We've agreed to supply drive wheel units, one left and one right, to a customer who builds a round robot vacuum, 350 mm across and 3.7 kg. They want each wheel, its drive and its sensing as one unit that drops in on the line or goes out as a spare. Plan on 200,000 pairs a year. We have our own moulding, pressing and machining shops, a toolroom and board assembly, and the usual suppliers for motors, castings, springs, fasteners, wiring and plating.

Each wheel carries up to 16 N. At 12 V and 12 W for the pair, I want a steady 7 N of push per wheel at 0.25 m/s or better. The robot feeds each motor over two wires, reversible, cut back at 1 A; at that limit the tyre should slip, not stall. It also wants at least 400 counts per wheel turn on a 5 V line (it knows its own direction), and a signal on a 3.3 V input when a wheel has dropped. That signal must stay quiet down to 20 mm of drop and come before the lower stop. Everything ends in one seven-way plug, 1.5 mm pitch. Keep a unit within 125 mm long, 80 high and 70 across the robot, leads aside, and the pair under 420 g.

The chassis is fixed, apart from a small pocket it can spare beside the unit. Each unit swings on a 4 mm h8 pin, 25 mm between cheeks, 15.5 mm above the floor and 72.3 mm along from where the tyre touches. The stops allow 22 degrees, and the wheel must drop at least 25 mm. The spring has a closed loop, 6.4 mm inside, that sits 34 mm above the pin and pulls up to 35 N, toward the wheel and about 30 degrees up. Expect hair, dust and damp bathrooms, and 1,000 hours of running.

# The design

**What 12 W leaves for each wheel**

Each motor gets 6 W, so 0.5 A at 12 V. Two reversible wires mean a brushed motor; a brushless one would need its own driver in the unit. A 385 size can gives 7 mN m at 0.5 A and turns at 6,500 rpm unloaded. With an estimated 32 mN m at stall, it runs at 6,500 × (1 − 7/32) = 5,080 rpm under that load.

I take a 70 mm tyre. With its fender it needs about 73 of the 80 mm height, and it holds the gearcase 13 mm off the floor. A push of 7 N then needs 7 × 0.035 = 0.245 N m. At 70% gear efficiency the ratio must be at least 0.245 / (0.007 × 0.7) = 50. A speed of 0.25 m/s is 68 rpm, so it can be at most 5,080 / 68 = 75.

**Fitting motor and wheel into 70 mm**

The motor is 37.8 mm long and has 9.7 mm of tail shaft, 47.5 mm in all. Placed behind the gearcase, opposite the wheel, it would add that to the 39 mm of gearcase and wheel: 86.5 mm. Placed in line with the axle, with the gears inside the wheel, it still needs 47.5 mm plus about 22.6 mm for four gear faces, their gaps and two floors. That is 70 mm before any bearing.

So motor and wheel stand side by side on the same face of a flat gearcase. Its deck is at 21 mm, the motor sinks into it, and the tail shaft ends at 62 mm. A hood over the last gear stage rises into the hollow wheel.

**Four meshes over 55.65 mm**

Four spur stages, 12:37, 13:39, 13:35 and 12:28, give 58.1 to 1, and their centre distances add up to the 55.65 mm from motor to axle. Three stages of 3.9 would give the same ratio, but the last wheel would be 37 mm across. It would run through the cover's screw posts, 15.3 mm from the axle. Moving them out would need a case of about 26 mm radius, only 9 mm off the floor.

Modules grow from 0.5 to 0.8 and faces from 3 to 6 mm as the torque rises. Rated wheel torque is 0.007 × 58.1 × 0.7 = 0.285 N m, or 8.1 N at the tyre. At 1 A the motor gives about 15.5 mN m, so 0.63 N m and 18 N. The last mesh then carries 0.63 / 0.0112 = 56 N.

The motor pinion is brass, turned and hobbed, and pressed on. The other gears are moulded, which suits 400,000 of each a year and lets each compound gear have wheel and pinion in one piece. The first stage is spur, so its wheel leaves a plain mould finished; a helical one would run quieter.

**Gears that swell, in a case that must not**

Bathrooms are damp and nylon swells. Housing and cover are therefore moulded in ABS, which holds the gear centres. The moulded gears alternate between acetal and unfilled nylon, so like never runs on like. Meshes with a nylon wheel start with 0.13 mm of backlash, the others with 0.10 mm, and the three moulded pinions have deeper roots, which still clear the tips when the nylon has swollen.

The three compound gears turn on hardened steel pins with 0.06 mm of play. The pins are pressed into the housing, and the cover locates their free ends. Six screws close the cover over a stepped seam.

**An axle that ends inside the wheel**

The main bush sits in a boss that reaches into the wheel, its middle 3.2 mm from the tyre's mid-plane. The tail bush is 22 mm away, in the cover. At the current limit the main bush sees at most about 65 N, or 65 / (4 × 4) = 4.1 MPa, at about 0.02 m/s; sintered bronze takes that.

The axle is stainless steel, cold headed with a square for the output gear, a flange and a knurled head. The head is pressed into a brass insert in the wheel's hub until the insert meets the flange, so press depth doesn't set the end play. Only the knurl's crests bite, which limits the stretch of the plastic hub.

The wheel is ABS, moulded round that insert, with two slides for the tyre's channel. The TPE tyre is moulded 2% small and stretched on over four keys. It grows to about 71 mm and still clears the fender by at least 1.8 mm. For hair, a ring on the housing overlaps a ring in the wheel by 2.5 mm. There is no rubbing seal to take torque.

**Hanging on the robot's pin**

The pivot boss is 24.35 mm long between the 25 mm cheeks. It is cored undersize and reamed to 4.08 mm, because two drafted cores would leave a waist that bears only in the middle. With bore and pin at their H8 and h8 limits, tilt in all is 2 × 0.116 / 23.75 rad, about 0.7 mm at the wheel. Three ribs tie the boss to the motor collar.

At running height the axle is 19.5 mm above the pin. A swing of 22 degrees lowers it by 28.5 mm. The spring's loop goes over a barb on a rounded horn, 3 mm thick. Its line passes 31 mm from the pin, so 35 N gives 1.1 N m. The housing mould's parting steps up under this horn, and the step leans 3 degrees so that steel doesn't rub on steel.

**Counting turns and noticing a drop**

A sensor on the wheel would need at least 200 fine marks in the dirtiest place. On the motor's tail shaft, an eight-pole magnet over one Hall switch gives 8 × 58.1 = 465 edges per wheel turn. The board is soldered straight to the motor's tags and to the pin that earths its can.

For the drop signal, a lever microswitch on a small board stands in the chassis pocket, and a finger on the arm presses it. A switch on the arm would swing with its wires and need a fixed cam anyway. At the lower stop the finger bears 12 mm from the hinge and has turned the lever 9.5 of its 10.5 degrees, so at nominal size the arm's stop acts first, by about 0.2 mm at the finger. I estimate that it trips between 25 and 27 mm of drop.

**Leads, assembly and repair**

Five wires leave the encoder board and are tied to a lug outside the collar, which relieves the solder joints. A twisted pair from the drop switch joins them at the seven-way plug.

- Press the main bush and pins into the housing, and the tail bush into the cover.
- Slip a washer over the finished wheel's axle and pass it through the housing; add a second washer, the output gear and the clip.
- Load the third, second and first gears with grease.
- Slide in the motor with its pinion, which passes through the 10 mm pilot hole, and screw it down from the gear side on spring washers.
- Close the cover, then tie the leads.

In the robot, a unit comes out once its plug, spring, pin and drop switch are released. Changing a wheel means opening the gearcase.

**Against the brief**

- Size 125 × 80 × 70 mm: met, about 114 × 73 × 62 mm.
- Pair under 420 g: met on an estimate of 370 g.
- 7 N per wheel at 12 V and 12 W: met by calculation, 8.1 N; efficiency to be tested.
- 0.25 m/s: met by calculation, 87 rpm or 0.32 m/s; to be confirmed on the motor.
- Slip before stall at 16 N: not shown. The estimated 18 N slips the tyre only up to a friction coefficient of 18 / 16 = 1.1; to be tested on carpet. If the tyre grips harder, the gear ratio must rise.
- 400 counts: met, 465.
- 25 mm of drop: met, 28.5 mm.
- Drop signal after 20 mm: met on the estimate, 25 mm. Before the stop: open, as a trip at 27 mm leaves only 1.5 mm, and the lever 0.2 mm to spare. The tolerances from pin to pocket must be added up before the pocket is fixed; to be tested with moulding and pocket scatter.
- Pin, spring loop and plug: met. Strength of the horn at 35 N: to be tested, once its root stress is worked out against creep of the ABS.
- 200,000 pairs a year: the processes suit it; to be confirmed once tool capacity is planned.
- Hair, dust, damp and 1,000 hours: to be tested, above all the brushes and the last mesh. First the motor's maker must state the brush life at 0.5 A, and the mesh's tooth stress be worked out for 12 million pinion turns.

The weak spots are my own trades. The spur first stage is noisier than a helix. Gear and bearing play add up to an estimated 2.4 degrees at the wheel, about 1.5 mm of travel at each reversal. The encoder is open to dust, and the plain plastic pivot will wear. Neither is settled: the encoder needs a cap, which isn't in the model yet, and the pivot's wear must be calculated, with a bush if it is too much.

design.py (build123d, millimetres) builds the pieces and their assembly, and ends with product, the parts list, where each made piece names the folder of its shop programs. Its other words: bodies: what moves as one, the first standing still; show: about six seconds of the product at work; stands: false if it is held, hung or bolted down; part_of: the larger machine; yearly: how many are made in a year; spec: the ratings, loads, sizes and flows of such a product; tools: tool points with their payload; harnesses: wires and cables with their ends, holds and runs, cut to length; tolerances: datums, sizes and fits that matter, by piece. Part 1 of 2:

FILE: design.py
"""Drive wheel modules of a robot vacuum, left and right, lying on their gear covers.

A module's own frame: the wheel turns about z, the motor stands on +y, the cover's outer face is z = 0.
The left module has its pivot on +x; the right housing and cover are mirrored, all else is shared.
"""
import functools
import math

from build123d import *


DRAFT, FINE_DRAFT = 1.0, 0.6  # short walls; tall walls, ribs and bores
SHUT_OFF, SHUT_OFF_LAND = 3, 1.2  # the lean of steps in the parting, and the level steel round the finger's top
WALL, FLOOR, RIB = 2.0, 1.8, 1.1
LEAD_IN, ROOT_R = 0.3, 0.5
SEAT_PLAY, CRUSH, CRUSH_RIB_R = 0.05, 0.1, 0.3  # on the diameter: a cored seat is held to 0.05 and is loose, its crush ribs are tight

# Gear train, 58.1 : 1, greased with PAO and PTFE. A stage: module, pinion teeth, wheel teeth, face width, backlash
# The second and fourth wheels are nylon, and lose 0.06 of their backlash as they swell.
# The first stage is spur and not helical, so that its wheel leaves a plain mould finished
STAGES = [(0.5, 12, 37, 3, 0.1), (0.5, 13, 39, 3, 0.13), (0.6, 13, 35, 4, 0.1), (0.8, 12, 28, 6, 0.13)]
PRESSURE_ANGLE, SHIFT, PINION_THINNING = 20, 0.35, 0.05  # pinions are shifted out, wheels in; the wheels give the rest of the backlash
PINION_DEPTHS, WHEEL_DEPTHS = (2.25, 2.4, 2.4, 2.4), (2.25, 2.4, 2.25, 2.25)  # each stage's teeth, in modules: the deeper roots clear the tips when the nylon has swollen
FLOOR_GAP, PLANE_GAP, END_PLAY = 0.7, 1, 0.2  # end play at each face: overlapping wheels stay 0.6 apart
PIN_PLAY = 0.06  # the gears' core pins are ground to give bores within 0.02
GEAR_WEB, HUB_WALL, HUB_STEP = 1.7, 1.4, 0.2
GATES, GATE_OFFSET, GATE_PAD_D, GATE_SINK = 3, 2.1, 2.2, 0.3  # pads on the web beside the hub take the gates, below the wheel's face
CENTRES = [m * (z1 + z2) / 2 for m, z1, z2, _, _ in STAGES]
MOTOR_Y, *PIN_Y = [sum(CENTRES[k:]) for k in range(4)]
PLANE_Z = [FLOOR + FLOOR_GAP + PLANE_GAP * k + sum(stage[3] for stage in STAGES[:k]) for k in range(4)]  # each wheel's underside
GEAR_FOOT = [PLANE_Z[k] + STAGES[k][3] - GEAR_WEB - HUB_STEP for k in range(3)]  # thrust faces of the compound gears' hubs
GEAR_HEAD = [PLANE_Z[k] + STAGES[k][3] + 2 * END_PLAY + HUB_STEP for k in range(1, 4)]
PINS = [(2, 12, 1.7), (2, 16, 3.5), (2.5, 20, 7)]  # diameter, length, height of the plain lower end
PIN_ROOM = 0.7  # under each pin, so that the longest one lets the cover shut
PINION_L, PINION_Z, PINION_BORE = 4, PLANE_Z[0] - END_PLAY, 2.28  # reamed to 0.01, and 0.02 tight on the motor's shaft
OUTPUT_HUB_D, OUTPUT_HUB_Z, OUTPUT_RIM_D, OUTPUT_LEAD_IN = 8, 8.7, 16.4, 0.2

# Gearcase, drawn round discs (x, y, r)
SEAM_Z, LIP_H, LIP_W, SEAM_PLAY, COVER_INSET = 12.5, 1, 0.9, 0.15, 0.1
DECK_Z = 19.2
DECK_TOP = DECK_Z + FLOOR
HOOD = [(0, 0, 12.6), (0, PIN_Y[2], 7.4)]  # the last stage's room, which rises into the hollow wheel
HOOD_Z = GEAR_HEAD[2] + END_PLAY
HOOD_TOP = HOOD_Z + FLOOR
COLLAR_R, WELL_R, LOW_COLLAR_R = 17.4, 15.2, 16.2
TAIL_R, SCREW_EDGE, HEAD_SCREW_R = 19.5, 4.2, 12.4
SIDE_SCREWS = [(-16.6, 27), (17.6, 24.5)]
CASE = [(0, MOTOR_Y, COLLAR_R), (*SIDE_SCREWS[0], SCREW_EDGE), (0, 0, TAIL_R), (*SIDE_SCREWS[1], SCREW_EDGE), (32.8, 42, -18)]
SCREW_D, SCREW_L, SCREW_PILOT, SCREW_CLEAR = 2.3, 8, 1.75, 2.6
POST_D, HEAD_POST_Z, SCREW_BOSS_D, COUNTERBORE_D = 5.2, 6.5, 7.4, 5
PIN_BOSS_WALL, SPINE_H, STAY_H = 1.4, 3, 6.4

# Motor collar and neck
COLLAR_TOP, COLLAR_FROM, COLLAR_TO = 44, -10, 158  # the tall part, in degrees about the motor
NECK_TOP, NOTCH_W = 30, 3.4
NECK_WALL = [(12.3, 33), (14.3, 53)]  # inner face of the tall wall on the pivot side
NECK_RIM = [(-16.6, 50), (-19, 30)]  # inner face of the low rim on the horn side
RIM_STEP, RIM_STEP_Z = [(-22, 44), (-12, 44), (-12, 53), (-22, 53)], 25  # the low rim drops beside the motor
POCKET_X = 4.5
NECK_END, NECK_END_D, NECK_END_R = (18.2, 31.6), 10, 4  # blunts the edge where the side wall meets the wheel's room

# Lug outside the collar: the harness's 2.5 x 1 cable tie goes straight through its slot
TIE_X, TIE_Z, TIE_SLOT_W, TIE_SLOT_H, TIE_BAR = -3, 27.5, 1.8, 3.6, 1.8
TIE_SLOT_Y = MOTOR_Y + COLLAR_R + TIE_SLOT_W / 2
TIE_BAR_Y = TIE_SLOT_Y + (TIE_SLOT_W + TIE_BAR) / 2

# Fender, in degrees about the wheel
FENDER_R, FENDER_IN, FENDER_TOP, FENDER_END_R = 39.7, 37.6, 38, 3
FENDER_FROM, FENDER_TO, LIP_FROM, LIP_TO = 70, 145, 200, 233
RUB_BEADS, RUB_BEAD_R, RUB_BEAD_H = (134.5, 209.5), 1.2, 0.6  # one across the edge of each arc
PLATE_EDGE, PLATE_RIBS = 32, (140, 201.5, 211.5, 221.5, 231.5)  # the plate behind the wheel
PLATE_RIB_T, PLATE_RIB_H, PLATE_RIB_END = 1.3, 5.4, 2.5  # the ribs fall from the gearcase to the rim

# Pivot bracket, along its own line from the motor
PIVOT_REACH, PIVOT_ANGLE = 25.6, 40.5
PIVOT_D, PIVOT_BORE, PIVOT_TOP = 7.4, 4.08, 38  # for the host's 4 mm h8 pin; reamed straight through, H8
PIVOT_CORE = 3.6  # the moulded hole's waist, which the reamer takes away
PIVOT_FOOT = SEAM_Z + LIP_H + SEAM_PLAY
BRACKET_Z, BRACKET_TOP, BRACKET_WEB_Z = 14, 37, 24
BRACKET = [(14, 6.8), (PIVOT_REACH, 3.2)]  # along, half width
BRACKET_POCKET = [(17.5, 0.55), (21.8, 0.55), (22.5, 2.8), (16.9, 4.55)]
# The host's stops, 29 mm apart at the wheel. The robot runs at WHEEL_UP, with motor and axle level and the pivot boss 11.8 over the floor
WHEEL_UP, WHEEL_DOWN = -3, 19

# Horn for the host's spring, and the finger that works the drop switch there, as discs (x, y, r)
HORN_Z, HORN_T, HORN_RIM, HORN_EDGE_R, BARB_EDGE_R = 36, 3, 1.6, 0.9, 0.6  # rounded about the spring's plane, so that a closed loop of 6.4 inside goes on
HORN = [(-17, 74.8, 2.2), (-10.4, 64.8, 2), (-6.6, 68, 2)]
BARB = [(-15.4, 78.1, 0.7), (-17.4, 75.4, 1.3), (-16, 75.2, 1)]
HORN_RIB, HORN_RIB_Z = [(-13, 71, 0.7), (-9, 67, 0.7)], 29  # under the horn
SPRING_SEAT, SPRING_PULL = (-14.6, 75.8), 240  # the spring runs over the fender, in degrees from x
FINGER = [(-27.4, 73.1, 1), (-24.8, 64.3, -5), (-16.2, 58.5, 1), (-14.3, 63.2, 1), (-21.1, 73.4, 1)]
FINGER_T = 3.4  # stands on the deck's plane, clear of the spring's coil

# Wheel and tyre
TYRE_D, TYRE_W, TYRE_Z, SHOULDER_R = 70, 16, 22, 1.2
LUGS, LUG_H, LUG_ROOT, LUG_TIP = 20, 2.4, 6.4, 3.8
MARKS, MARK_D, MARK_PIP_D, MARK_R = 5, 2.6, 1, 32.9  # ring-shaped ejector marks on the tyre's side
DISC_D, DISC_CROWN, DISC_EDGE = 62, 1, 1.5
BEVEL_W, BEVEL_H = 1.7, 0.6  # round the wheel's face
RIM_D, BEAD_D, BEAD_W = 59, DISC_D, 1.4  # the tyre's channel
TYRE_BORE = 57.7  # moulded 2 % under the channel and stretched on
KEYS, KEY_W, KEY_H = 4, 3, 0.8
HUB_D, GUARD_D, SPOKES, SPOKE_Z = 12, 17, 8, 32
HAIR_RING_D, HAIR_RING_H = 21, 3.5  # overlaps the wheel's guard
INSERT_D, INSERT_L, INSERT_GROOVE_D, INSERT_GROOVE_W = 8, 8, 6.8, 2
WHEEL_TOP = TYRE_Z + TYRE_W + DISC_CROWN
INSERT_Z = WHEEL_TOP - INSERT_L

# Axle and bearings
AXLE_D, TAIL_D, JOURNAL_PLAY = 4, 3, 0.04
KNURL_D, KNURL_PITCH, KNURL_LAND = 4.1, 0.3, 1  # straight knurl, over its crests, with a plain land at each end
KNURL_BLANK = KNURL_D - KNURL_PITCH / 2  # before rolling (DIN 82): only the crests bite, so the insert does not swell in the wheel's hub
AXLE_SQUARE, SQUARE_GRIP, SQUARE_LAND = 3.1, 0.08, 7.5  # across the flats; the output gear's interference, and the length over which it has no draft
AXLE_Z, AXLE_CHAMFER = 2.4, 0.3
FLANGE_D, FLANGE_T = 6.6, 1.2  # the hub insert is pressed home against it
FLANGE_Z = INSERT_Z - FLANGE_T
CLIP_GROOVE, CLIP_GROOVE_W, CLIP_D, CLIP_T = 2.3, 0.65, 6, 0.6  # DIN 6799
WASHER_BORE, WASHER_D, WASHER_T = 4.3, 9, 0.8
BUSH_L, TAIL_BUSH_Z, BUSH_WALL = 4, 2.8, 1.7
BUSH_TOP = FLANGE_Z - WASHER_T - END_PLAY
OUTPUT_HUB_TOP = HOOD_Z - WASHER_T - END_PLAY

# 385 motor: 10 mm pilot and two M2.5 at 16 mm
MOTOR_Z = SEAM_Z + WALL
MOTOR_D, MOTOR_L, MOTOR_CAP = 27.7, 37.8, 2
FLUX_RING_D, FLUX_RING_Z, FLUX_RING_L = 29.2, 5, 20
MOTOR_PILOT, MOTOR_SCREW_X, MOTOR_SCREW_D, MOTOR_SCREW_L, REAR_BOSS_D = 10, 8, 2.5, 5, 10
MOTOR_THREAD_L = 3  # the most that a screw may enter
LOCK_BORE, LOCK_D, LOCK_T = 2.7, 6, 0.5  # DIN 137 spring washers keep the motor screws tight as the ABS settles
SHAFT_D, SHAFT_FRONT, SHAFT_REAR = 2.3, 12, 9.7
TAG_Y, TAG_W, TAG_T, EARTH_TAG = 11.9, 2.8, 0.4, (6.4, 10.2)

# Encoder
BOARD_D, BOARD_T, TAB_W, TAB_END = 29, 1.2, 13, 19.5
WIRE_ROW_X, TEST_ROW_X, PAD_PITCH, WIRES, WIRE_HOLE, EARTH_HOLE = -17.6, -14.6, 2.4, 5, 0.8, 1
TAG_SLOT = (TAG_W + 0.6, TAG_T + 0.6)
MAGNET_D, MAGNET_T, MAGNET_HUB_D, MAGNET_HUB_H, MAGNET_Z = 19, 3, 8, 2.4, 56.1  # 2.6 above the board, clear of the Hall switch

# Drop switch, 12.8 x 6.5 x 5.8 with pins at 5.08, and its board
SWITCH_L, SWITCH_W, SWITCH_H, SWITCH_PITCH, SWITCH_HOLE = 12.8, 5.8, 6.5, 5.08, 1.2
LEVER_X, LEVER_Z, LEVER_L, LEVER_W, LEVER_T, LEVER_LIFT, LEVER_TRAVEL, PLUNGER_X = 5.4, 6.8, 13.5, 3.2, 0.3, 12.5, 10.5, 1.5
SWITCH_BOARD_L, SWITCH_BOARD_W, SWITCH_BOARD_T, SWITCH_BOARD_X, SOCKET_X = 19, 10, 1.2, 2.3, 9
SWITCH_SLANT = 130  # the host's slot holds the board on edge in the finger's plane, so many degrees from x
LEVER_PRESSED, PRESS_REACH = 9.5, 12  # at WHEEL_DOWN the finger's tip has turned the lever so far, and bears so far from its hinge

# JST ZH plug, seven ways
PLUG_WAYS, PLUG_PITCH, PLUG_W, PLUG_T, PLUG_L = 7, 1.5, 12, 3.4, 5.2

ON_BASE = (Align.CENTER, Align.CENTER, Align.MIN)


def polar(r, angle, about=(0, 0)):
    return (about[0] + r * math.cos(math.radians(angle)), about[1] + r * math.sin(math.radians(angle)))


MOTOR = (0, MOTOR_Y)
PIVOT = polar(PIVOT_REACH, PIVOT_ANGLE, MOTOR)
# Cover screws: place, and the height at which the cover's boss meets the housing's post
COVER_SCREWS = ([(at, SEAM_Z) for at in SIDE_SCREWS]
                + [(polar(TAIL_R - SCREW_EDGE, a), SEAM_Z) for a in (230, 310)]
                + [(polar(HEAD_SCREW_R, a, MOTOR), HEAD_POST_Z) for a in (50, 130)])


def wrapped(discs, z, grow=0.0):
    """An outline drawn tight round discs (x, y, r), anticlockwise; a negative r is a hollow."""
    with BuildSketch(Plane.XY.offset(z)) as outline:
        with BuildLine():
            sides = []
            for (xa, ya, ra), (xb, yb, rb) in zip(discs, discs[1:] + discs[:1]):
                a, b = Vector(xa, ya), Vector(xb, yb)
                out = (b - a).normalized().rotate(Axis.Z, -math.degrees(math.acos((ra - rb) / (b - a).length)))
                sides.append(Line(a + out * (ra + grow), b + out * (rb + grow)))
            for side, following in zip(sides, sides[1:] + sides[:1]):
                TangentArc(side @ 1, following @ 0, tangent=side % 1)
        make_face()
    return outline.sketch


def cornered(points, plane, radius=0.0):
    with BuildSketch(plane) as outline:
        Polygon(*points, align=None)
        if radius:
            fillet(outline.vertices(), radius)
    return outline.sketch


def disc(at, d, z):
    with BuildSketch(Plane.XY.offset(z)) as outline:
        with Locations(at):
            Circle(d / 2)
    return outline.sketch


def drafted(outline, to_z, angle=FINE_DRAFT, mode=Mode.ADD, corner=0.0):
    """Extrudes a level outline up or down to to_z, narrowing on the way; corner rounds the far edge."""
    rise = to_z - outline.face().center().Z
    root = Plane(outline.face().center(), z_dir=(0, 0, rise))
    with BuildPart() as prism:
        extrude(outline, abs(rise), dir=root.z_dir)
        draft(prism.faces().filter_by(Plane.XY, reverse=True), root, angle)
        if corner:
            fillet(prism.faces().sort_by(Axis(root.origin, root.z_dir))[-1].edges(), corner)
    add(prism.part, mode=mode)


def turned(points, at=(0, 0), mode=Mode.ADD):
    """Revolves a section (r, z) about the upright axis through at."""
    plane = Plane((*at, 0), x_dir=(1, 0, 0), z_dir=(0, -1, 0))
    return revolve(cornered(points, plane), Axis((*at, 0), (0, 0, 1)), mode=mode)


def boss(at, d, tip_z, root_z, mode=Mode.ADD):
    """A round boss or core pin, d across at its tip, that widens toward its root."""
    root_r = d / 2 + abs(root_z - tip_z) * math.tan(math.radians(FINE_DRAFT))
    return turned([(0, tip_z), (d / 2, tip_z), (root_r, root_z), (0, root_z)], at, mode)


def seat(at, d, mouth_z, floor_z, angle=0.0):
    """A hole with a lead-in at its mouth; one that grips has no draft."""
    inward = math.copysign(LEAD_IN, floor_z - mouth_z)
    mouth = d / 2 + abs(floor_z - mouth_z) * math.tan(math.radians(angle))
    turned([(0, mouth_z), (mouth + LEAD_IN, mouth_z), (mouth, mouth_z + inward), (d / 2, floor_z), (0, floor_z)], at, Mode.SUBTRACT)


def bush_seat(at, d, mouth_z, floor_z, ribs):
    """Straight ribs in a drafted seat: they crush, and take up the moulding's scatter without splitting the boss."""
    seat(at, d + SEAT_PLAY, mouth_z, floor_z, FINE_DRAFT)
    nose, full = (mouth_z + math.copysign(depth, floor_z - mouth_z) for depth in (LEAD_IN, 2 * LEAD_IN))
    for k in range(ribs):
        turned([(0, nose), (CRUSH_RIB_R / 3, nose), (CRUSH_RIB_R, full), (CRUSH_RIB_R, floor_z), (0, floor_z)],
               polar((d - CRUSH) / 2 + CRUSH_RIB_R, k * 360 / ribs, at))


def plate_ribs():
    """Gussets that carry the fender's plate and lip"""
    root, end = DECK_Z - PLATE_RIB_H, DECK_Z - PLATE_RIB_END
    with BuildPart() as ribs:
        for angle in PLATE_RIBS:
            drafted(wrapped([(*polar(r, angle), PLATE_RIB_T / 2) for r in (TAIL_R - WALL, FENDER_R - 1)], DECK_Z), root, DRAFT)
        turned([(TAIL_R + 5, root), (FENDER_R, end), (FENDER_R, root - 1), (TAIL_R + 5, root - 1)], mode=Mode.SUBTRACT)
    return ribs.part


def fender_blank():
    """The fender before the wheel's room is cut: two arcs on a plate with a straight edge."""
    middle, half = (FENDER_TO + LIP_FROM) / 2, (LIP_FROM - FENDER_TO) / 2
    chord, gap = polar(FENDER_R, half)
    with BuildPart() as fender:
        with BuildSketch(Plane.XY.offset(DECK_Z), mode=Mode.PRIVATE) as plan:
            with BuildLine():
                arc = CenterArc((0, 0), FENDER_R, FENDER_FROM, FENDER_TO + 1 - FENDER_FROM)
                lip = CenterArc((0, 0), FENDER_R, LIP_FROM - 1, LIP_TO + 1 - LIP_FROM)
                Line(arc @ 1, lip @ 0)
                Polyline(lip @ 1, (0, 0), arc @ 0)
            make_face()
        drafted(plan.sketch, FENDER_TOP)
        opening = [(chord - 8, -gap), (chord + 8, -gap), (chord + 8, gap), (chord - 8, gap)]
        drafted(cornered(opening, Plane.XY.offset(FENDER_TOP).rotated((0, 0, middle))), DECK_TOP, 2, Mode.SUBTRACT)
        rim = fender.edges().group_by(Axis.Z)[-1].filter_by(GeomType.LINE)
        ends = [rim.sort_by_distance((*polar(FENDER_IN, a), FENDER_TOP))[0] for a in (FENDER_TO, LIP_FROM, LIP_TO)]
        fillet(ends, FENDER_END_R)
        relief = [(PLATE_EDGE, 5 - gap), (chord + 2, -gap), (chord + 2, gap), (PLATE_EDGE, gap - 5)]
        drafted(cornered(relief, Plane.XY.offset(DECK_TOP).rotated((0, 0, middle))), DECK_Z, DRAFT, Mode.SUBTRACT)
        for angle in RUB_BEADS:
            with BuildSketch(Plane.YZ.rotated((0, 0, angle)).offset(FENDER_R - 0.25)):
                with Locations((0, FENDER_TOP + RUB_BEAD_H - RUB_BEAD_R)):
                    Circle(RUB_BEAD_R)
            extrude(amount=-2 * WALL)
    return fender.part


def pivot_bracket():
    """Three ribs and a web from the collar to the cored pivot boss, along x from the motor's axis."""
    at = (PIVOT_REACH, 0)
    with BuildPart() as bracket:
        plan = cornered([(u, -v) for u, v in BRACKET] + BRACKET[::-1], Plane.XY.offset(DECK_Z))
        for rib_end, boss_end in ((BRACKET_TOP, PIVOT_TOP), (BRACKET_Z, PIVOT_FOOT)):
            drafted(plan, rib_end)
            drafted(disc(at, PIVOT_D, DECK_Z), boss_end)
        for mouth, floor in ((BRACKET_TOP, BRACKET_WEB_Z + FLOOR), (BRACKET_Z, BRACKET_WEB_Z)):
            for pocket in (BRACKET_POCKET, [(u, -v) for u, v in BRACKET_POCKET[::-1]]):
                drafted(cornered(pocket, Plane.XY.offset(mouth), 0.7), floor, mode=Mode.SUBTRACT)
        for mouth in (PIVOT_TOP, PIVOT_FOOT):
            boss(at, PIVOT_CORE, BRACKET_WEB_Z, mouth, Mode.SUBTRACT)
            drafted(disc(at, PIVOT_BORE + 2 * LEAD_IN, mouth), mouth + math.copysign(1, BRACKET_WEB_Z - mouth), 45, Mode.SUBTRACT)
    return bracket.part


def spring_horn():
    """A rimmed horn with rounded edges; the loop of the host's spring hooks over its barb."""
    top, under = HORN_Z + HORN_T / 2, HORN_Z - HORN_T / 2
    with BuildPart() as horn:
        for face in (top, under):
            drafted(wrapped(HORN, HORN_Z), face, DRAFT, corner=HORN_EDGE_R)
        for face in (top - ROOT_R, under + ROOT_R):
            drafted(wrapped(BARB, HORN_Z), face, DRAFT, corner=BARB_EDGE_R)
        drafted(wrapped(HORN, top, -HORN_RIM), under + FLOOR, DRAFT, Mode.SUBTRACT)
        drafted(wrapped(HORN_RIB, under), HORN_RIB_Z, DRAFT)
    return horn.part


def under_horn():
    """The room from the horn's widest line and the finger's top, widening down to the deck."""
    with BuildPart() as room:
        for outline in (HORN, BARB):
            drafted(wrapped(outline, HORN_Z), DECK_Z, -SHUT_OFF)
        drafted(wrapped(FINGER, DECK_Z + FINGER_T, SHUT_OFF_LAND), DECK_Z, -SHUT_OFF)
    return room.part


def horn_buttress():
    """A low pad on the collar under the horn and beside the finger, drafted toward the deck"""
    with BuildPart() as pad:
        add(under_horn())
        boss(MOTOR, 2 * COLLAR_R + 0.6, DECK_Z, HORN_Z, Mode.INTERSECT)
    return pad.part


def tie_slot(length=2 * TIE_BAR):
    """The side core that pierces the tie's lug"""
    with BuildPart() as core:
        with BuildSketch(Plane((TIE_X + TIE_BAR, TIE_SLOT_Y, TIE_Z), x_dir=(0, 0, 1), z_dir=(-1, 0, 0))):
            RectangleRounded(TIE_SLOT_H, TIE_SLOT_W, ROOT_R)
        extrude(amount=length, taper=-DRAFT)
    return core.part


@functools.cache
def housing_moulding():
    """The left housing before its pivot is reamed."""
    top = Plane.XY.offset(COLLAR_TOP)
    with BuildPart() as housing:
        # arm, drafted both ways from the deck, with the spigot that enters the cover
        drafted(wrapped(CASE, DECK_Z), COLLAR_TOP)
        drafted(wrapped(CASE, DECK_Z), SEAM_Z + LIP_H + SEAM_PLAY, DRAFT)
        drafted(wrapped(CASE, SEAM_Z + LIP_H + SEAM_PLAY, -COVER_INSET - LIP_W - SEAM_PLAY), SEAM_Z, DRAFT)
        add(plate_ribs())
        # gear room, and the motor well that sinks into it
        drafted(wrapped(CASE, SEAM_Z, -WALL), DECK_Z, DRAFT, Mode.SUBTRACT, ROOT_R)
        with BuildPart():
            boss(MOTOR, 2 * (WELL_R + 1.5), SEAM_Z, DECK_Z)
            extrude(wrapped(CASE, SEAM_Z, -0.75 * WALL), DECK_Z - SEAM_Z, mode=Mode.INTERSECT)
        # steps down from the tall collar to the side wall and to the neck
        beyond_collar = [MOTOR, polar(40, COLLAR_TO, MOTOR), (-40, -30)]
        drafted(cornered([*beyond_collar, (40, -30), polar(40, COLLAR_FROM, MOTOR)], top), FENDER_TOP, mode=Mode.SUBTRACT)
        drafted(cornered([*beyond_collar, *NECK_WALL], top), NECK_TOP, mode=Mode.SUBTRACT)
        # pockets on both sides of the low collar, and its notch
        with BuildPart(mode=Mode.SUBTRACT):
            for side, (a, b) in ((1, NECK_WALL), (-1, NECK_RIM)):
                drafted(cornered([a, b, (side * POCKET_X, b[1]), (side * POCKET_X, a[1])], top), DECK_TOP)
            drafted(cornered(RIM_STEP, Plane.XY.offset(NECK_TOP)), RIM_STEP_Z, DRAFT)
            boss(MOTOR, 2 * LOW_COLLAR_R - 0.3, COLLAR_TOP, DECK_TOP, Mode.SUBTRACT)
        with BuildSketch(Plane.XY.offset(NECK_TOP), mode=Mode.PRIVATE) as notch:
            with Locations((0, MOTOR_Y - WELL_R)):
                Rectangle(NOTCH_W, 2 * WALL)
        drafted(notch.sketch, DECK_TOP, mode=Mode.SUBTRACT)
        # fender, pivot bracket, horn, switch finger and tie lug
        add(fender_blank())
        with Locations(Location((*MOTOR, 0), PIVOT_ANGLE)):
            add(pivot_bracket())
        add(spring_horn())
        add(horn_buttress())
        drafted(wrapped(FINGER, DECK_Z + FINGER_T), DECK_Z, DRAFT)
        drafted(wrapped([(TIE_X, y, TIE_BAR / 2) for y in (MOTOR_Y + WELL_R, TIE_BAR_Y)], DECK_Z), TIE_Z + TIE_SLOT_H / 2 + WALL)
        # room for wheel and motor
        drafted(disc((0, 0), 2 * FENDER_IN, COLLAR_TOP), DECK_TOP, mode=Mode.SUBTRACT, corner=ROOT_R)
        drafted(disc(MOTOR, 2 * WELL_R, COLLAR_TOP), MOTOR_Z, mode=Mode.SUBTRACT, corner=ROOT_R)
        drafted(disc(NECK_END, NECK_END_D, FENDER_TOP), DECK_TOP, DRAFT, Mode.SUBTRACT, NECK_END_R)
        add(tie_slot(), mode=Mode.SUBTRACT)
        seat(MOTOR, MOTOR_PILOT + 0.1, MOTOR_Z, SEAM_Z)
        for x in (-MOTOR_SCREW_X, MOTOR_SCREW_X):
            extrude(disc((x, MOTOR_Y), MOTOR_SCREW_D + 0.3, SEAM_Z), WALL, mode=Mode.SUBTRACT)
        # hood over the last stage, bearing boss and hair ring, inside the hollow wheel
        drafted(wrapped(HOOD, DECK_TOP, FLOOR), HOOD_TOP, DRAFT, corner=3 * ROOT_R)
        drafted(wrapped(HOOD, DECK_Z), HOOD_Z, DRAFT, Mode.SUBTRACT, ROOT_R)
        boss((0, 0), 2 * (AXLE_D + BUSH_WALL), BUSH_TOP, HOOD_TOP)
        ring, crest = HAIR_RING_D / 2, HOOD_TOP + HAIR_RING_H
        turned([(ring - RIB - 0.1, HOOD_TOP), (ring + 0.1, HOOD_TOP), (ring, crest), (ring - RIB, crest)])
        bush_seat((0, 0), 2 * AXLE_D, BUSH_TOP, BUSH_TOP - BUSH_L, ribs=8)
        boss((0, 0), 2 * AXLE_D - 1.6, BUSH_TOP - BUSH_L, HOOD_Z, Mode.SUBTRACT)
        # seats of the gear pins, under the motor, the deck and the hood
        for y, head, ceiling, (d, length, z) in zip(PIN_Y, GEAR_HEAD, (SEAM_Z, DECK_Z, HOOD_Z), PINS):
            if ceiling == HOOD_Z:
                boss((0, y), d + 2 * PIN_BOSS_WALL, z + length + PIN_BOSS_WALL, HOOD_TOP)
            else:
                boss((0, y), d + 2 * PIN_BOSS_WALL, head + END_PLAY, ceiling)
            seat((0, y), d, head + END_PLAY, z + length)
        # screw posts
        for at, z in COVER_SCREWS:
            boss(at, POST_D, z, DECK_Z if z == SEAM_Z else SEAM_Z)
            seat(at, SCREW_PILOT, z, z - FLOOR + SCREW_L + 0.6, FINE_DRAFT)
    return housing.part


@functools.cache
def make_left_housing():
    with BuildPart() as housing:
        add(housing_moulding())
        with Locations((*PIVOT, PIVOT_TOP)):
            Hole(PIVOT_BORE / 2)
    return housing.part


def make_right_housing():
    with BuildPart() as housing:
        mirror(make_left_housing(), Plane.YZ)
    return housing.part


@functools.cache
def make_left_cover():
    with BuildPart() as cover:
        drafted(wrapped(CASE, SEAM_Z + LIP_H, -COVER_INSET), 0, DRAFT, corner=3 * ROOT_R)
        drafted(wrapped(CASE, SEAM_Z + LIP_H, -WALL), FLOOR, DRAFT, Mode.SUBTRACT, ROOT_R)
        drafted(wrapped(CASE, SEAM_Z + LIP_H, -COVER_INSET - LIP_W), SEAM_Z, DRAFT, Mode.SUBTRACT)  # stepped seam
        # a rib under the raised gears, and two that take the third pin's side load to the screws
        drafted(wrapped([(0, 0, RIB / 2), (0, PIN_Y[1], RIB / 2)], FLOOR), FLOOR + SPINE_H)
        for at in SIDE_SCREWS:
            drafted(wrapped([(0, PIN_Y[2], RIB / 2), (*at, RIB / 2)], FLOOR), FLOOR + STAY_H)
        # sunk screw seats
        for at, z in COVER_SCREWS:
            boss(at, SCREW_BOSS_D, z, FLOOR)
            drafted(disc(at, COUNTERBORE_D, 0), z - FLOOR, mode=Mode.SUBTRACT)
            extrude(disc(at, SCREW_CLEAR, z - FLOOR), FLOOR, mode=Mode.SUBTRACT)
        # bosses that locate the pins' free ends and carry the gears
        for y, foot, (d, _, z) in zip(PIN_Y, GEAR_FOOT, PINS):
            boss((0, y), d + 2 * PIN_BOSS_WALL, foot - END_PLAY, FLOOR)
            seat((0, y), d + SEAT_PLAY, foot - END_PLAY, z - PIN_ROOM, FINE_DRAFT)
            if z > FLOOR:
                boss((0, y), d - 0.5, FLOOR, z, Mode.SUBTRACT)
        # seat of the tail bush
        boss((0, 0), 2 * (TAIL_D + BUSH_WALL), TAIL_BUSH_Z + BUSH_L, FLOOR)
        bush_seat((0, 0), 2 * TAIL_D, TAIL_BUSH_Z + BUSH_L, TAIL_BUSH_Z, ribs=6)
        boss((0, 0), TAIL_D + 1.2, FLOOR, TAIL_BUSH_Z, Mode.SUBTRACT)
    return cover.part


def make_right_cover():
    with BuildPart() as cover:
        mirror(make_left_cover(), Plane.YZ)
    return cover.part


def pitch_radius(module, teeth):
    return module * teeth / 2


def tip_radius(module, teeth, shift):
    return pitch_radius(module, teeth) + module * (1 + shift)


def gear_outline(module, teeth, shift, depth, thinning, z, first_tooth):
    """Involute teeth with round roots; first_tooth is the angle at which one of them points."""
    pitch, tip = pitch_radius(module, teeth), tip_radius(module, teeth, shift)
    pressure = math.radians(PRESSURE_ANGLE)
    base, root = pitch * math.cos(pressure), tip - depth * module
    at_base = (math.pi / 2 + 2 * shift * math.tan(pressure)) / teeth - thinning / 2 / pitch + math.tan(pressure) - pressure
    start = max(base, root + 0.25 * module)
    radii = [start + (tip - start) * part for part in (0, 0.2, 0.45, 0.7, 1)]
    flank = [(r, math.degrees(at_base - math.tan(math.acos(base / r)) + math.acos(base / r))) for r in radii]
    step = 360 / teeth
    with BuildSketch(Plane.XY.offset(z)) as outline:
        with BuildLine():
            for angle in (first_tooth + k * step for k in range(teeth)):
                rising = Spline(*[polar(r, angle - half) for r, half in flank])
                falling = Spline(*[polar(r, angle + half) for r, half in flank[::-1]])
                ThreePointArc(rising @ 1, polar(tip, angle), falling @ 0)
                ThreePointArc(falling @ 1, polar(root, angle + step / 2), polar(start, angle + step - flank[0][1]))
        make_face()
    return outline.sketch


def pinion_teeth(stage, z, width, first_tooth):
    module, teeth, _, _, _ = STAGES[stage]
    extrude(gear_outline(module, teeth, SHIFT, PINION_DEPTHS[stage], PINION_THINNING, z, first_tooth), width, dir=(0, 0, 1))


def wheel_teeth(stage):
    module, _, teeth, width, backlash = STAGES[stage]
    extrude(gear_outline(module, teeth, -SHIFT, WHEEL_DEPTHS[stage], backlash - PINION_THINNING, 0, 0), width, dir=(0, 0, 1))


def mesh_turn(stage):
    """The turn that brings a gap of this stage's wheel to face the motor."""
    return 90 + 180 / STAGES[stage][2]


def gear_rim(stage):
    """The diameter to which a compound gear's wheel is cored."""
    module, _, teeth, _, _ = STAGES[stage]
    return 2 * (pitch_radius(module, teeth) - 4.5 * module)


def gear_hub(stage):
    return PINS[stage][0] + 2 * HUB_WALL


def gate_places(hub_d):
    return [polar(hub_d / 2 + GATE_OFFSET, k * 360 / GATES) for k in range(GATES)]


def compound_gear(stage):
    """The wheel of one stage under the pinion of the next; only the ends of its hub meet the case"""
    width = STAGES[stage][3]
    foot, head, web = GEAR_FOOT[stage] - PLANE_Z[stage], GEAR_HEAD[stage] - PLANE_Z[stage], width - GEAR_WEB
    with BuildPart() as gear:
        wheel_teeth(stage)
        pinion_teeth(stage + 1, width, head - HUB_STEP - width, -90 - mesh_turn(stage))
        drafted(disc((0, 0), gear_rim(stage), 0), web, 5, Mode.SUBTRACT, ROOT_R)
        boss((0, 0), gear_hub(stage), foot, web)
        boss((0, 0), gear_hub(stage), head, head - HUB_STEP)
        for at in gate_places(gear_hub(stage)):
            drafted(disc(at, GATE_PAD_D, web), GATE_SINK, 5)
        seat((0, 0), PINS[stage][0] + PIN_PLAY, head, foot)
    return gear.part


def make_first_gear():
    return compound_gear(0)


def make_second_gear():
    return compound_gear(1)


def make_third_gear():
    return compound_gear(2)


def make_pinion():
    with BuildPart() as pinion:
        pinion_teeth(0, 0, PINION_L, -90)
        seat((0, 0), PINION_BORE, PINION_L, 0)
    return pinion.part


def make_output_gear():
    width = STAGES[3][3]
    foot, head = OUTPUT_HUB_Z - PLANE_Z[3], OUTPUT_HUB_TOP - PLANE_Z[3]
    core = (width - WALL) / 2
    with BuildPart() as gear:
        wheel_teeth(3)
        drafted(disc((0, 0), OUTPUT_RIM_D, 0), core, 5, Mode.SUBTRACT, ROOT_R)
        drafted(disc((0, 0), OUTPUT_RIM_D, width), width - core, 5, Mode.SUBTRACT, ROOT_R)
        with BuildSketch(Plane.XY.offset(core)):  # six ribs under the web
            for angle in (0, 60, 120):
                Rectangle(OUTPUT_RIM_D + 1, RIB, rotation=angle)
        extrude(amount=0.2 - core)
        boss((0, 0), OUTPUT_HUB_D, foot, core)
        boss((0, 0), OUTPUT_HUB_D, head, width - core)
        for at in gate_places(OUTPUT_HUB_D):
            drafted(disc(at, GATE_PAD_D, width - core), width - GATE_SINK, 5)
        with BuildSketch(Plane.XY.offset(head - SQUARE_LAND), mode=Mode.PRIVATE) as square:  # pressed on the axle's square, it carries the torque without play
            RectangleRounded(AXLE_SQUARE - SQUARE_GRIP, AXLE_SQUARE - SQUARE_GRIP, 0.3, rotation=-mesh_turn(3))
        extrude(square.sketch, SQUARE_LAND, mode=Mode.SUBTRACT)
        drafted(square.sketch, foot, -FINE_DRAFT, Mode.SUBTRACT)
        chamfer(gear.faces().filter_by(Plane.XY).filter_by_position(Axis.Z, head - 0.01, head + 0.01)[0].inner_wires()[0].edges(), OUTPUT_LEAD_IN)
    return gear.part


def make_axle():
    """Stands on its tail: tail journal, clip groove, square, main journal, flange, knurled head.
    The output gear goes home against the square's shoulder as the press lands on the square's end, so the clip always enters."""
    gear_from, gear_to, flange, head, length = (z - AXLE_Z for z in (OUTPUT_HUB_Z, OUTPUT_HUB_TOP, FLANGE_Z, INSERT_Z, WHEEL_TOP))
    tail, journal, groove = (TAIL_D - JOURNAL_PLAY) / 2, (AXLE_D - JOURNAL_PLAY) / 2, gear_from - CLIP_GROOVE_W
    with BuildPart() as axle:
        turned([(0, 0), (tail, 0), (tail, groove), (CLIP_GROOVE / 2, groove), (CLIP_GROOVE / 2, gear_from),
                (journal - AXLE_CHAMFER, gear_from), (journal, gear_from + AXLE_CHAMFER), (journal, flange),
                (FLANGE_D / 2, flange), (FLANGE_D / 2, head), (KNURL_BLANK / 2, head), (KNURL_BLANK / 2, length), (0, length)])
        ends = axle.edges().filter_by(GeomType.CIRCLE).sort_by(Axis.Z)
        chamfer([ends[0], ends[-1]], AXLE_CHAMFER)
        fillet(axle.edges().filter_by(GeomType.CIRCLE).group_by(SortBy.RADIUS)[-1], AXLE_CHAMFER)
        extrude(disc((0, 0), KNURL_D, head + KNURL_LAND), INSERT_L - 2 * KNURL_LAND)  # the knurl is drawn as a plain band
        with BuildSketch(Plane.XY.offset(gear_from)):
            Circle(AXLE_D)
            Rectangle(AXLE_SQUARE, AXLE_SQUARE, mode=Mode.SUBTRACT)
        extrude(amount=gear_to - gear_from, mode=Mode.SUBTRACT)
    return axle.part


def make_hub_insert():
    """Knurled outside and grooved, so that the wheel neither turns on it nor pulls off."""
    with BuildPart() as insert:
        Cylinder(INSERT_D / 2, INSERT_L, align=ON_BASE)
        with BuildSketch(Plane.XY.offset((INSERT_L - INSERT_GROOVE_W) / 2)):
            Circle(INSERT_D / 2)
            Circle(INSERT_GROOVE_D / 2, mode=Mode.SUBTRACT)
        extrude(amount=INSERT_GROOVE_W, mode=Mode.SUBTRACT)
        seat((0, 0), AXLE_D, 0, INSERT_L)
        seat((0, 0), AXLE_D, INSERT_L, 0)
    return insert.part


def make_wheel():
    """A crowned dish, open toward the gearcase; z = 0 is the rim's rear edge."""
    face, rim, bead, crown = DISC_D / 2, RIM_D / 2, BEAD_D / 2, TYRE_W + DISC_CROWN
    hub_z, under, inside, brow = INSERT_Z - TYRE_Z, crown - WALL, RIM_D / 2 - WALL, TYRE_W + BEVEL_H
    with BuildPart() as wheel:
        with BuildSketch(Plane.XZ):
            with BuildLine():
                TangentArc((INSERT_D / 2, crown), (face - BEVEL_W, brow), tangent=(1, 0))
                Polyline((face - BEVEL_W, brow), (face - 0.1, TYRE_W), (face, TYRE_W - DISC_EDGE + 0.1), (rim, TYRE_W - DISC_EDGE), (rim, BEAD_W),
                         (bead, BEAD_W - 0.1), (bead - 0.1, 0), (inside + 0.3, 0), (inside, brow - WALL))
                TangentArc((INSERT_D / 2, under), (inside, brow - WALL), tangent=(1, 0))
                Line((INSERT_D / 2, under), (INSERT_D / 2, crown))
            make_face()
        revolve(axis=Axis.Z)
        # hub, hair guard and spokes
        boss((0, 0), HUB_D, hub_z + 0.5, under + 0.5)
        guard, guard_z = GUARD_D / 2, HOOD_TOP - DECK_TOP
        turned([(guard - 1, guard_z), (guard, guard_z), (guard + 0.15, under + 0.5), (guard - 1.15, under + 0.5)])
        spoke = [(-0.5, SPOKE_Z - TYRE_Z), (0.5, SPOKE_Z - TYRE_Z), (0.6, under + 0.2), (-0.6, under + 0.2)]
        for k in range(SPOKES):
            plane = Plane.YZ.rotated((0, 0, (k + 0.5) * 360 / SPOKES)).offset(HUB_D / 2 - 1)
            extrude(cornered(spoke, plane), inside + 1.5 - HUB_D / 2, dir=plane.z_dir)
        extrude(tyre_keys(BEAD_W / 2), TYRE_W - DISC_EDGE)
        with Locations((0, 0, hub_z)):
            add(make_hub_insert(), mode=Mode.SUBTRACT)
            Cylinder(AXLE_D / 2 + 1, INSERT_L, align=ON_BASE, mode=Mode.SUBTRACT)
    return wheel.part


def tyre_keys(z):
    with BuildSketch(Plane.XY.offset(z)) as keys:
        with PolarLocations(RIM_D / 2, KEYS):
            Polygon((-1, -KEY_W / 2), (KEY_H, 0.3 - KEY_W / 2), (KEY_H, KEY_W / 2 - 0.3), (-1, KEY_W / 2), align=None)
    return keys.sketch


def make_tyre():
    """50 Shore A; two rows of lugs, half a pitch apart."""
    tip, root, rim = TYRE_D / 2, TYRE_D / 2 - LUG_H, TYRE_BORE / 2
    with BuildPart() as tyre:
        for z, start in ((TYRE_W / 2, 0), (0, 180 / LUGS)):
            with BuildSketch(Plane.XY.offset(z)):
                Circle(root)
                with PolarLocations(root, LUGS, start):
                    Polygon((-0.3, -LUG_ROOT / 2), (LUG_H + 0.1, -LUG_TIP / 2), (LUG_H + 0.1, LUG_TIP / 2), (-0.3, LUG_ROOT / 2), align=None)
            extrude(amount=TYRE_W / 2)
        with BuildSketch(Plane.XZ) as section:
            Polygon((BEAD_D / 2, 0), (tip - 0.15, 0), (tip, TYRE_W / 2), (tip - 0.15, TYRE_W), (DISC_D / 2, TYRE_W),
                    (DISC_D / 2, TYRE_W - DISC_EDGE + 0.1), (rim, TYRE_W - DISC_EDGE), (rim, BEAD_W), (BEAD_D / 2, BEAD_W - 0.1), align=None)
            fillet(section.vertices().group_by(Axis.X)[-2], SHOULDER_R)
        revolve(axis=Axis.Z, mode=Mode.INTERSECT)
        extrude(tyre_keys(0), TYRE_W, mode=Mode.SUBTRACT)
        with BuildSketch(Plane.XY.offset(TYRE_W)), PolarLocations(MARK_R, MARKS):
            Circle(MARK_D / 2)
            Circle(MARK_PIP_D / 2, mode=Mode.SUBTRACT)
        extrude(amount=-0.3, mode=Mode.SUBTRACT)
    return tyre.part


def make_motor():
    """Can and flux ring; the front face is z = 0 and the can stands above it."""
    can = MOTOR_L - MOTOR_CAP
    with BuildPart() as motor:
        Cylinder(MOTOR_D / 2, can, align=ON_BASE)
        fillet(motor.edges().sort_by(Axis.Z)[0], 0.9)
        extrude(disc((0, 0), FLUX_RING_D, FLUX_RING_Z), FLUX_RING_L)
        extrude(disc((0, 0), MOTOR_PILOT, 0), -WALL)
        Cylinder(SHAFT_D / 2 + 0.02, 2 * MOTOR_L, mode=Mode.SUBTRACT)
        with Locations((-MOTOR_SCREW_X, 0), (MOTOR_SCREW_X, 0)):
            Cylinder(MOTOR_SCREW_D / 2, 2 * MOTOR_THREAD_L, align=ON_BASE, mode=Mode.SUBTRACT)
    return motor.part


def make_motor_cap():
    with BuildPart() as cap:
        extrude(disc((0, 0), MOTOR_D - 1, MOTOR_L), -MOTOR_CAP)
        extrude(disc((0, 0), REAR_BOSS_D, MOTOR_L), 2.5)
        Cylinder(SHAFT_D / 2 + 0.02, 3 * MOTOR_L, mode=Mode.SUBTRACT)
    return cap.part


def make_motor_tags():
    """Two brush tags and the can's earth pin."""
    with BuildPart() as tags:
        with Locations((0, -TAG_Y, MOTOR_L), (0, TAG_Y, MOTOR_L)):
            Box(TAG_W, TAG_T, BOARD_T + 1.4, align=ON_BASE)
        extrude(disc(EARTH_TAG, 0.7, MOTOR_L), BOARD_T + 0.8)
    return tags.part


def make_motor_shaft():
    with BuildPart() as shaft:
        extrude(disc((0, 0), SHAFT_D, -SHAFT_FRONT), SHAFT_FRONT + MOTOR_L + SHAFT_REAR)
        chamfer(shaft.edges().filter_by(GeomType.CIRCLE), 0.2)
    return shaft.part


def make_magnet_disc():
    with BuildPart() as magnet:
        Cylinder(MAGNET_D / 2, MAGNET_T, align=ON_BASE)
        fillet(magnet.edges().sort_by(Axis.Z)[-1], 0.4)
        Cylinder(MAGNET_HUB_D / 2, MAGNET_T + MAGNET_HUB_H, align=ON_BASE)
        fillet(magnet.edges().sort_by(Axis.Z)[-1], 0.4)
        seat((0, 0), SHAFT_D - 0.03, 0, MAGNET_T + MAGNET_HUB_H)
        with Locations((0, 0, MAGNET_T)), PolarLocations((MAGNET_D + MAGNET_HUB_D) / 4, 4, 20):
            Cylinder(1.1, 0.3, mode=Mode.SUBTRACT)  # ejector marks
    return magnet.part


def make_encoder_board():
    with BuildPart() as board:
        with BuildSketch() as outline:
            Circle(BOARD_D / 2)
            Rectangle(TAB_END, TAB_W, align=(Align.MAX, Align.CENTER))
            fillet(outline.vertices().filter_by_position(Axis.X, -TAB_END - 1, -1), 1)
            Circle(REAR_BOSS_D / 2 + 0.2, mode=Mode.SUBTRACT)
            with Locations((0, -TAG_Y), (0, TAG_Y)):
                SlotOverall(*TAG_SLOT, mode=Mode.SUBTRACT)
            with Locations(EARTH_TAG):
                Circle(EARTH_HOLE / 2, mode=Mode.SUBTRACT)
            with Locations((WIRE_ROW_X, 0), (TEST_ROW_X, 0)), GridLocations(0, PAD_PITCH, 1, WIRES):
                Circle(WIRE_HOLE / 2, mode=Mode.SUBTRACT)
        extrude(amount=BOARD_T)
    return board.part


def make_switch_board():
    with BuildPart() as board:
        with BuildSketch():
            with Locations((SWITCH_BOARD_X, 0)):
                RectangleRounded(SWITCH_BOARD_L, SWITCH_BOARD_W, 0.6)
            with GridLocations(SWITCH_PITCH, 0, 3, 1):
                Circle(SWITCH_HOLE / 2, mode=Mode.SUBTRACT)
        extrude(amount=SWITCH_BOARD_T)
    return board.part


def make_switch():
    """Stands on z = 0, with its lever hinged at +x."""
    with BuildPart() as case:
        Box(SWITCH_L, SWITCH_W, SWITCH_H, align=ON_BASE)
        chamfer(case.edges().filter_by(Axis.Y), 0.4)
        with BuildSketch(Plane.XZ):
            with Locations((-3.25, 1.5), (3.25, 1.5)):
                Circle(1)
        extrude(amount=SWITCH_W, both=True, mode=Mode.SUBTRACT)
        with Locations((PLUNGER_X, 0, SWITCH_H)):
            Box(2.5, 1.7, 5.6, mode=Mode.SUBTRACT)  # the plunger's guide
        with Locations((LEVER_X, 0, LEVER_Z)):
            with GridLocations(0, LEVER_W + 1.2, 1, 2):
                Box(1.8, 1, 1.8)  # ears that hold the lever's pin
            Cylinder(0.65, LEVER_W + 0.2, rotation=(90, 0, 0), mode=Mode.SUBTRACT)
            Cylinder(0.45, SWITCH_W, rotation=(90, 0, 0), mode=Mode.SUBTRACT)
    return case.part


def make_switch_lever():
    under = LEVER_Z + (LEVER_X - PLUNGER_X) * math.tan(math.radians(LEVER_LIFT))
    with BuildPart() as lever:
        with Locations(Location((LEVER_X, 0, LEVER_Z), (0, LEVER_LIFT, 0))):
            Cylinder(0.6, LEVER_W, rotation=(90, 0, 0))
            Cylinder(0.4, LEVER_W + 2.2, rotation=(90, 0, 0))
            Box(LEVER_L, LEVER_W, LEVER_T, align=(Align.MAX, Align.CENTER, Align.CENTER))
        extrude(disc((PLUNGER_X, 0), 1.6, SWITCH_H - 1), under + 0.9 - SWITCH_H)
    return lever.part


def make_switch_pins():
    with BuildPart() as pins:
        with GridLocations(SWITCH_PITCH, 0, 3, 1):
            Box(0.5, 0.9, 3.5, align=(Align.CENTER, Align.CENTER, Align.MAX))
    return pins.part


def make_plug():
    """The wires enter at z = 0 and the row lies along x; the nose points to -z."""
    nose = PLUG_W - 1.2
    with BuildPart() as plug:
        Box(nose, PLUG_T - 1, PLUG_L, align=(Align.CENTER, Align.CENTER, Align.MAX))
        Box(PLUG_W, PLUG_T, 1.6, align=(Align.CENTER, Align.CENTER, Align.MAX))
        with Locations(*[(side * (nose - 0.6) / 2, 0, 0) for side in (-1, 1)]):
            Box(0.6, PLUG_T / 2, PLUG_L, align=(Align.CENTER, Align.MIN, Align.MAX))  # keys
        with GridLocations(PLUG_PITCH, 0, PLUG_WAYS, 1):
            Box(1.1, 1.6, 1.2, mode=Mode.SUBTRACT)  # wire entries
            with Locations((0, 0, -PLUG_L)):
                Box(0.7, 0.7, 5, mode=Mode.SUBTRACT)  # contacts
            with Locations((0, 0.5 - PLUG_T / 2, -PLUG_L / 2)):
                Box(0.9, 0.8, 1.6, mode=Mode.SUBTRACT)  # lance windows
    return plug.part


def make_bush(bore):
    with BuildPart() as bush:
        Cylinder(bore, BUSH_L, align=ON_BASE)
        Hole(bore / 2)
        chamfer(bush.edges().filter_by(GeomType.CIRCLE), 0.2)
    return bush.part


def make_pin(stage):  # the straight knurl on the upper 3 mm, 0.2 over size, is drawn plain
    d, length, _ = PINS[stage]
    with BuildPart() as pin:
        Cylinder(d / 2, length, align=ON_BASE)
        chamfer(pin.edges().filter_by(GeomType.CIRCLE), 0.2)
    return pin.part


def flat_ring(bore, d, thickness):
    with BuildPart() as ring:
        Cylinder(d / 2, thickness, align=ON_BASE)
        Hole(bore / 2)
    return ring.part

def make_thrust_washer():
    return flat_ring(WASHER_BORE, WASHER_D, WASHER_T)


def make_spring_washer():
    return flat_ring(LOCK_BORE, LOCK_D, LOCK_T)


def make_clip():
    with BuildPart() as clip:
        with BuildSketch():
            Circle(CLIP_D / 2)
            Circle(CLIP_GROOVE / 2, mode=Mode.SUBTRACT)
            Polygon((0, -0.9), (CLIP_D / 2, -1.3), (CLIP_D / 2, 1.3), (0, 0.9), align=None, mode=Mode.SUBTRACT)
        extrude(amount=CLIP_T)
    return clip.part


def pan_screw(d, length, head_d, head_h, point_d, point_l):
    with BuildPart() as screw:
        turned([(0, -length), (point_d / 2, -length), (d / 2, point_l - length), (d / 2, 0), (head_d / 2, 0), (head_d / 2, head_h), (0, head_h)])
        fillet(screw.edges().filter_by(GeomType.CIRCLE).sort_by(Axis.Z)[-1], head_h / 2)
        with BuildSketch(Plane.XY.offset(head_h)):
            Rectangle(d, 0.5)
            Rectangle(0.5, d)
        extrude(amount=-head_h / 2, mode=Mode.SUBTRACT)
    return screw.part


def make_cover_screw():
    return pan_screw(SCREW_D, SCREW_L, 4.4, 1.9, 0.5, 1.8)


def make_motor_screw():
    return pan_screw(MOTOR_SCREW_D, MOTOR_SCREW_L, 5, 2.1, 1.9, 0.3)


def switch_seat(hand):
    """The switch's place in the host: the finger's tip slides out along the lever and presses it near full drop"""
    *centre, tip_r = FINGER[0]
    tip = Vector(PIVOT) + (Vector(centre) - Vector(PIVOT)).rotate(Axis.Z, WHEEL_DOWN)
    along, up = ((hand * x, y, 0) for x, y in (polar(1, SWITCH_SLANT), polar(1, SWITCH_SLANT - 90)))
    pressed = Location((LEVER_X, 0, LEVER_Z), (0, LEVER_LIFT - LEVER_PRESSED, 0))
    tip_over_case = (pressed * Pos(-PRESS_REACH, 0, LEVER_T / 2 + tip_r)).position
    return Plane((hand * tip.X, tip.Y, DECK_Z + FINGER_T / 2), x_dir=along, z_dir=up).location * Pos(-tip_over_case)


# Where the two modules, their switches and their plugs lie: left, right
SIDES, HANDS = ("left", "right"), (1, -1)
MODULES = [Location((-49, 0, 0), 4.3), Location((46.5, 0, 0), -11.6)]
TREAD_TURNS = (278, 283)
SWITCHES = [module * switch_seat(hand) for module, hand in zip(MODULES, HANDS)]
SWITCH_BOARDS = [switch * Pos(0, 0, -SWITCH_BOARD_T) for switch in SWITCHES]
PLUGS = [Plane((-32.3, 65, 53), x_dir=(0, 0, -1), z_dir=(0, 1, 0)).location,
         Location((23.4, 73.6, PLUG_L), 237)]
MOTORS = [module * Location((*MOTOR, MOTOR_Z), 90 - 90 * hand) for module, hand in zip(MODULES, HANDS)]  # the board's tab points outward
HEAD_DOWN = Rot(180, 0, 0)
# The ways of the five motor wires and of the switch pair
ANCHOR_Y = TIE_BAR_Y + 2.3  # tied to the collar's lug, which relieves the solder joints
LEAD = [(*polar(16.3, a, MOTOR), COLLAR_TOP + 2) for a in (145, 120)] + [(TIE_X, ANCHOR_Y, HORN_Z)]  # over the collar, clear of the host's spring
LEAD_L, MOTOR_WIRES_L, SWITCH_WIRES_L, FAN_L = 46, 64, 115, 10  # free lengths, the same on both sides
FORKS, FORK_WAYS = [[-35, 75, 51], [25, 76.5, 15.8]], [[0.5, -0.8, 0.35], [-0.4, -0.6, -0.7]]
MOTOR_WIRES = [[[-60, 81, 20], [-58, 88, 21], [-51, 86, 29], [-44, 82, 40]],
               [[62, 78, 19], [55, 83, 20], [46, 88, 24], [36, 86, 22]]]
SWITCH_WIRES = [[[-30, 77, 45], [-24, 79, 37], [-30, 93, 28], [-39, 101, 22], [-48, 99, 19], [-52, 92, 17]],
                [[32, 83, 18], [42, 83, 22], [48, 86, 20], [53, 92, 13], [54, 86, 5], [60, 78, 4]]]
SWITCH_LEAD = [(-14, 77, 10), (-27, 73, 11), (-33, 71, 16)]  # under the finger's sweep and up to the socket


def gear_place(stage):
    return Location((0, (*PIN_Y, 0)[stage], PLANE_Z[stage]), mesh_turn(stage))


def pin_place(stage):
    return Pos(0, PIN_Y[stage], PINS[stage][2])


def on_both(piece, *places):
    return [module * place * piece for module in MODULES for place in places]


def at_each(piece, places):
    return [place * piece for place in places]


if __name__ == "__main__":
    cover_screws = [module * Pos(hand * x, y, z - FLOOR) * HEAD_DOWN for module, hand in zip(MODULES, HANDS) for (x, y), z in COVER_SCREWS]
    motor_screws = [Pos(x, MOTOR_Y, SEAM_Z - LOCK_T) for x in (-MOTOR_SCREW_X, MOTOR_SCREW_X)]
    assembly = Compound(children=[
        MODULES[0] * make_left_housing(),  # Left housing-1
        MODULES[1] * make_right_housing(),  # Right housing-1
        MODULES[0] * make_left_cover(),  # Left cover-1
        MODULES[1] * make_right_cover(),  # Right cover-1
        *at_each(make_cover_screw(), cover_screws),  # Cover screw
        *at_each(make_motor(), MOTORS),  # Motor
        *at_each(make_motor_cap(), MOTORS),  # Motor cap
        *at_each(make_motor_tags(), MOTORS),  # Motor tags
        *at_each(make_motor_shaft(), MOTORS),  # Motor shaft
        *on_both(make_spring_washer(), *motor_screws),  # Spring washer
        *on_both(make_motor_screw(), *[place * HEAD_DOWN for place in motor_screws]),  # Motor screw
        *at_each(make_encoder_board(), [motor * Pos(0, 0, MOTOR_L) for motor in MOTORS]),  # Encoder board
        *on_both(make_magnet_disc(), Pos(*MOTOR, MAGNET_Z)),  # Magnet disc
        *on_both(make_pinion(), Pos(*MOTOR, PINION_Z)),  # Pinion
        *on_both(make_first_gear(), gear_place(0)),  # First gear
        *on_both(make_second_gear(), gear_place(1)),  # Second gear
        *on_both(make_third_gear(), gear_place(2)),  # Third gear
        *on_both(make_output_gear(), gear_place(3)),  # Output gear
        *on_both(make_pin(0), pin_place(0)),  # First pin
        *on_both(make_pin(1), pin_place(1)),  # Second pin
        *on_both(make_pin(2), pin_place(2)),  # Third pin
        *on_both(make_axle(), Pos(0, 0, AXLE_Z)),  # Axle
        *on_both(make_bush(AXLE_D), Pos(0, 0, BUSH_TOP - BUSH_L)),  # Main bush
        *on_both(make_bush(TAIL_D), Pos(0, 0, TAIL_BUSH_Z)),  # Tail bush
        *on_both(make_thrust_washer(), Pos(0, 0, FLANGE_Z - WASHER_T), Pos(0, 0, OUTPUT_HUB_TOP)),  # Thrust washer
        *on_both(make_clip(), Pos(0, 0, OUTPUT_HUB_Z - CLIP_T)),  # Clip
        *on_both(make_hub_insert(), Pos(0, 0, INSERT_Z)),  # Hub insert
        *at_each(make_wheel(), [module * Location((0, 0, TYRE_Z), turn) for module, turn in zip(MODULES, TREAD_TURNS)]),  # Wheel
        *at_each(make_tyre(), [module * Location((0, 0, TYRE_Z), turn) for module, turn in zip(MODULES, TREAD_TURNS)]),  # Tyre
        *at_each(make_switch_board(), SWITCH_BOARDS),  # Switch board
        *at_each(make_switch(), SWITCHES),  # Switch
        *at_each(make_switch_lever(), SWITCHES),  # Switch lever
        *at_each(make_switch_pins(), SWITCHES),  # Switch pins
        *at_each(make_plug(), PLUGS),  # Plug
    ])


def point(place, *local):
    return [round(v, 3) for v in (place * Pos(*local)).position]


def way(place, *local):
    return [round(v, 4) for v in (place * Pos(*local)).position - place.position]


UP, DOWN = [0, 0, 1], [0, 0, -1]
MOTOR_NAME = "small brushed DC motor 385 with flux ring and tail shaft, 12 V, 6500 rpm, 0.08 A idle, 7 mN m at 0.5 A"
SWITCH_NAME = "KW10 snap-action switch with a 13.5 mm lever, 1 A 125 V, board pins"
RATIO = math.prod(wheel / pinion for _, pinion, wheel, _, _ in STAGES)
MOTOR_RPM, RATED_TORQUE, PEAK_TORQUE, EFFICIENCY = 6500, 0.007, 0.0155, 0.7  # N m; the peak is at the host driver's 1 A limit
WHEEL_LOAD, SPRING_LOAD = 16, 35  # N: one wheel's share of a 3.7 kg robot, and the pull on the horn that would carry all of it


# Supply, all from the host: 12 V from its reversing bridge to the motor (0.5 A rated, limited to 1 A, cut on a stall; a short brakes it),
# 5 V, 9 mA at most to the Hall switch, and a 3.3 V logic input through the drop switch, on which the host stops both wheels.
def harness(k):
    side, hand, module, n = SIDES[k], HANDS[k], MODULES[k], k + 1
    motor_wires = [("MOTOR_A", "red", 1), ("+5V", "orange", 0.01), ("GND", "brown", 0.01), ("HALL", "blue", 0.01), ("MOTOR_B", "black", 1)]
    return {
        "name": f"{side.title()} harness",
        "after": f"Encoder board-{n}",  # soldered to the loose board on the bench; tied once the gearcase is shut
        "ends": {"encoder": {"board": f"Encoder board-{n}", "ref": "J1", "out": DOWN},
                 "switch": {"board": f"Switch board-{n}", "ref": "J1"},
                 "host": {"on": f"Plug-{n}", "drawn": f"Plug-{n}", "by": "JST ZH 7", "at": point(PLUGS[k], 0, 0, 0),
                          "out": way(PLUGS[k], *UP), "row": way(PLUGS[k], 1, 0, 0)}},
        "holds": {"anchor": {"tie": f"{side.title()} housing-1", "at": point(module, hand * TIE_X, ANCHOR_Y, TIE_Z), "along": DOWN,
                             "after": f"Cover screw-{n * len(COVER_SCREWS)}"},
                  "fork": {"at": FORKS[k], "along": FORK_WAYS[k]}},
        "runs": [["encoder", LEAD_L, *[point(module, hand * x, y, z) for x, y, z in LEAD], "anchor"],
                 {"via": ["anchor", MOTOR_WIRES_L, *MOTOR_WIRES[k], "fork"], "cover": "twisted"},
                 {"via": ["fork", SWITCH_WIRES_L, *SWITCH_WIRES[k], *[point(module, hand * x, y, z) for x, y, z in SWITCH_LEAD], "switch"], "cover": "twisted"},
                 ["fork", FAN_L, "host"]],
        "wires": [*[[net, f"encoder.{pin}", f"host.{pin}", f"AWG26 {colour}", amps] for pin, (net, colour, amps) in enumerate(motor_wires, 1)],
                  ["DROP_COM", "switch.1", "host.6", "AWG28 grey", 0.01], ["DROP", "switch.2", "host.7", "AWG28 brown", 0.01]],
    }
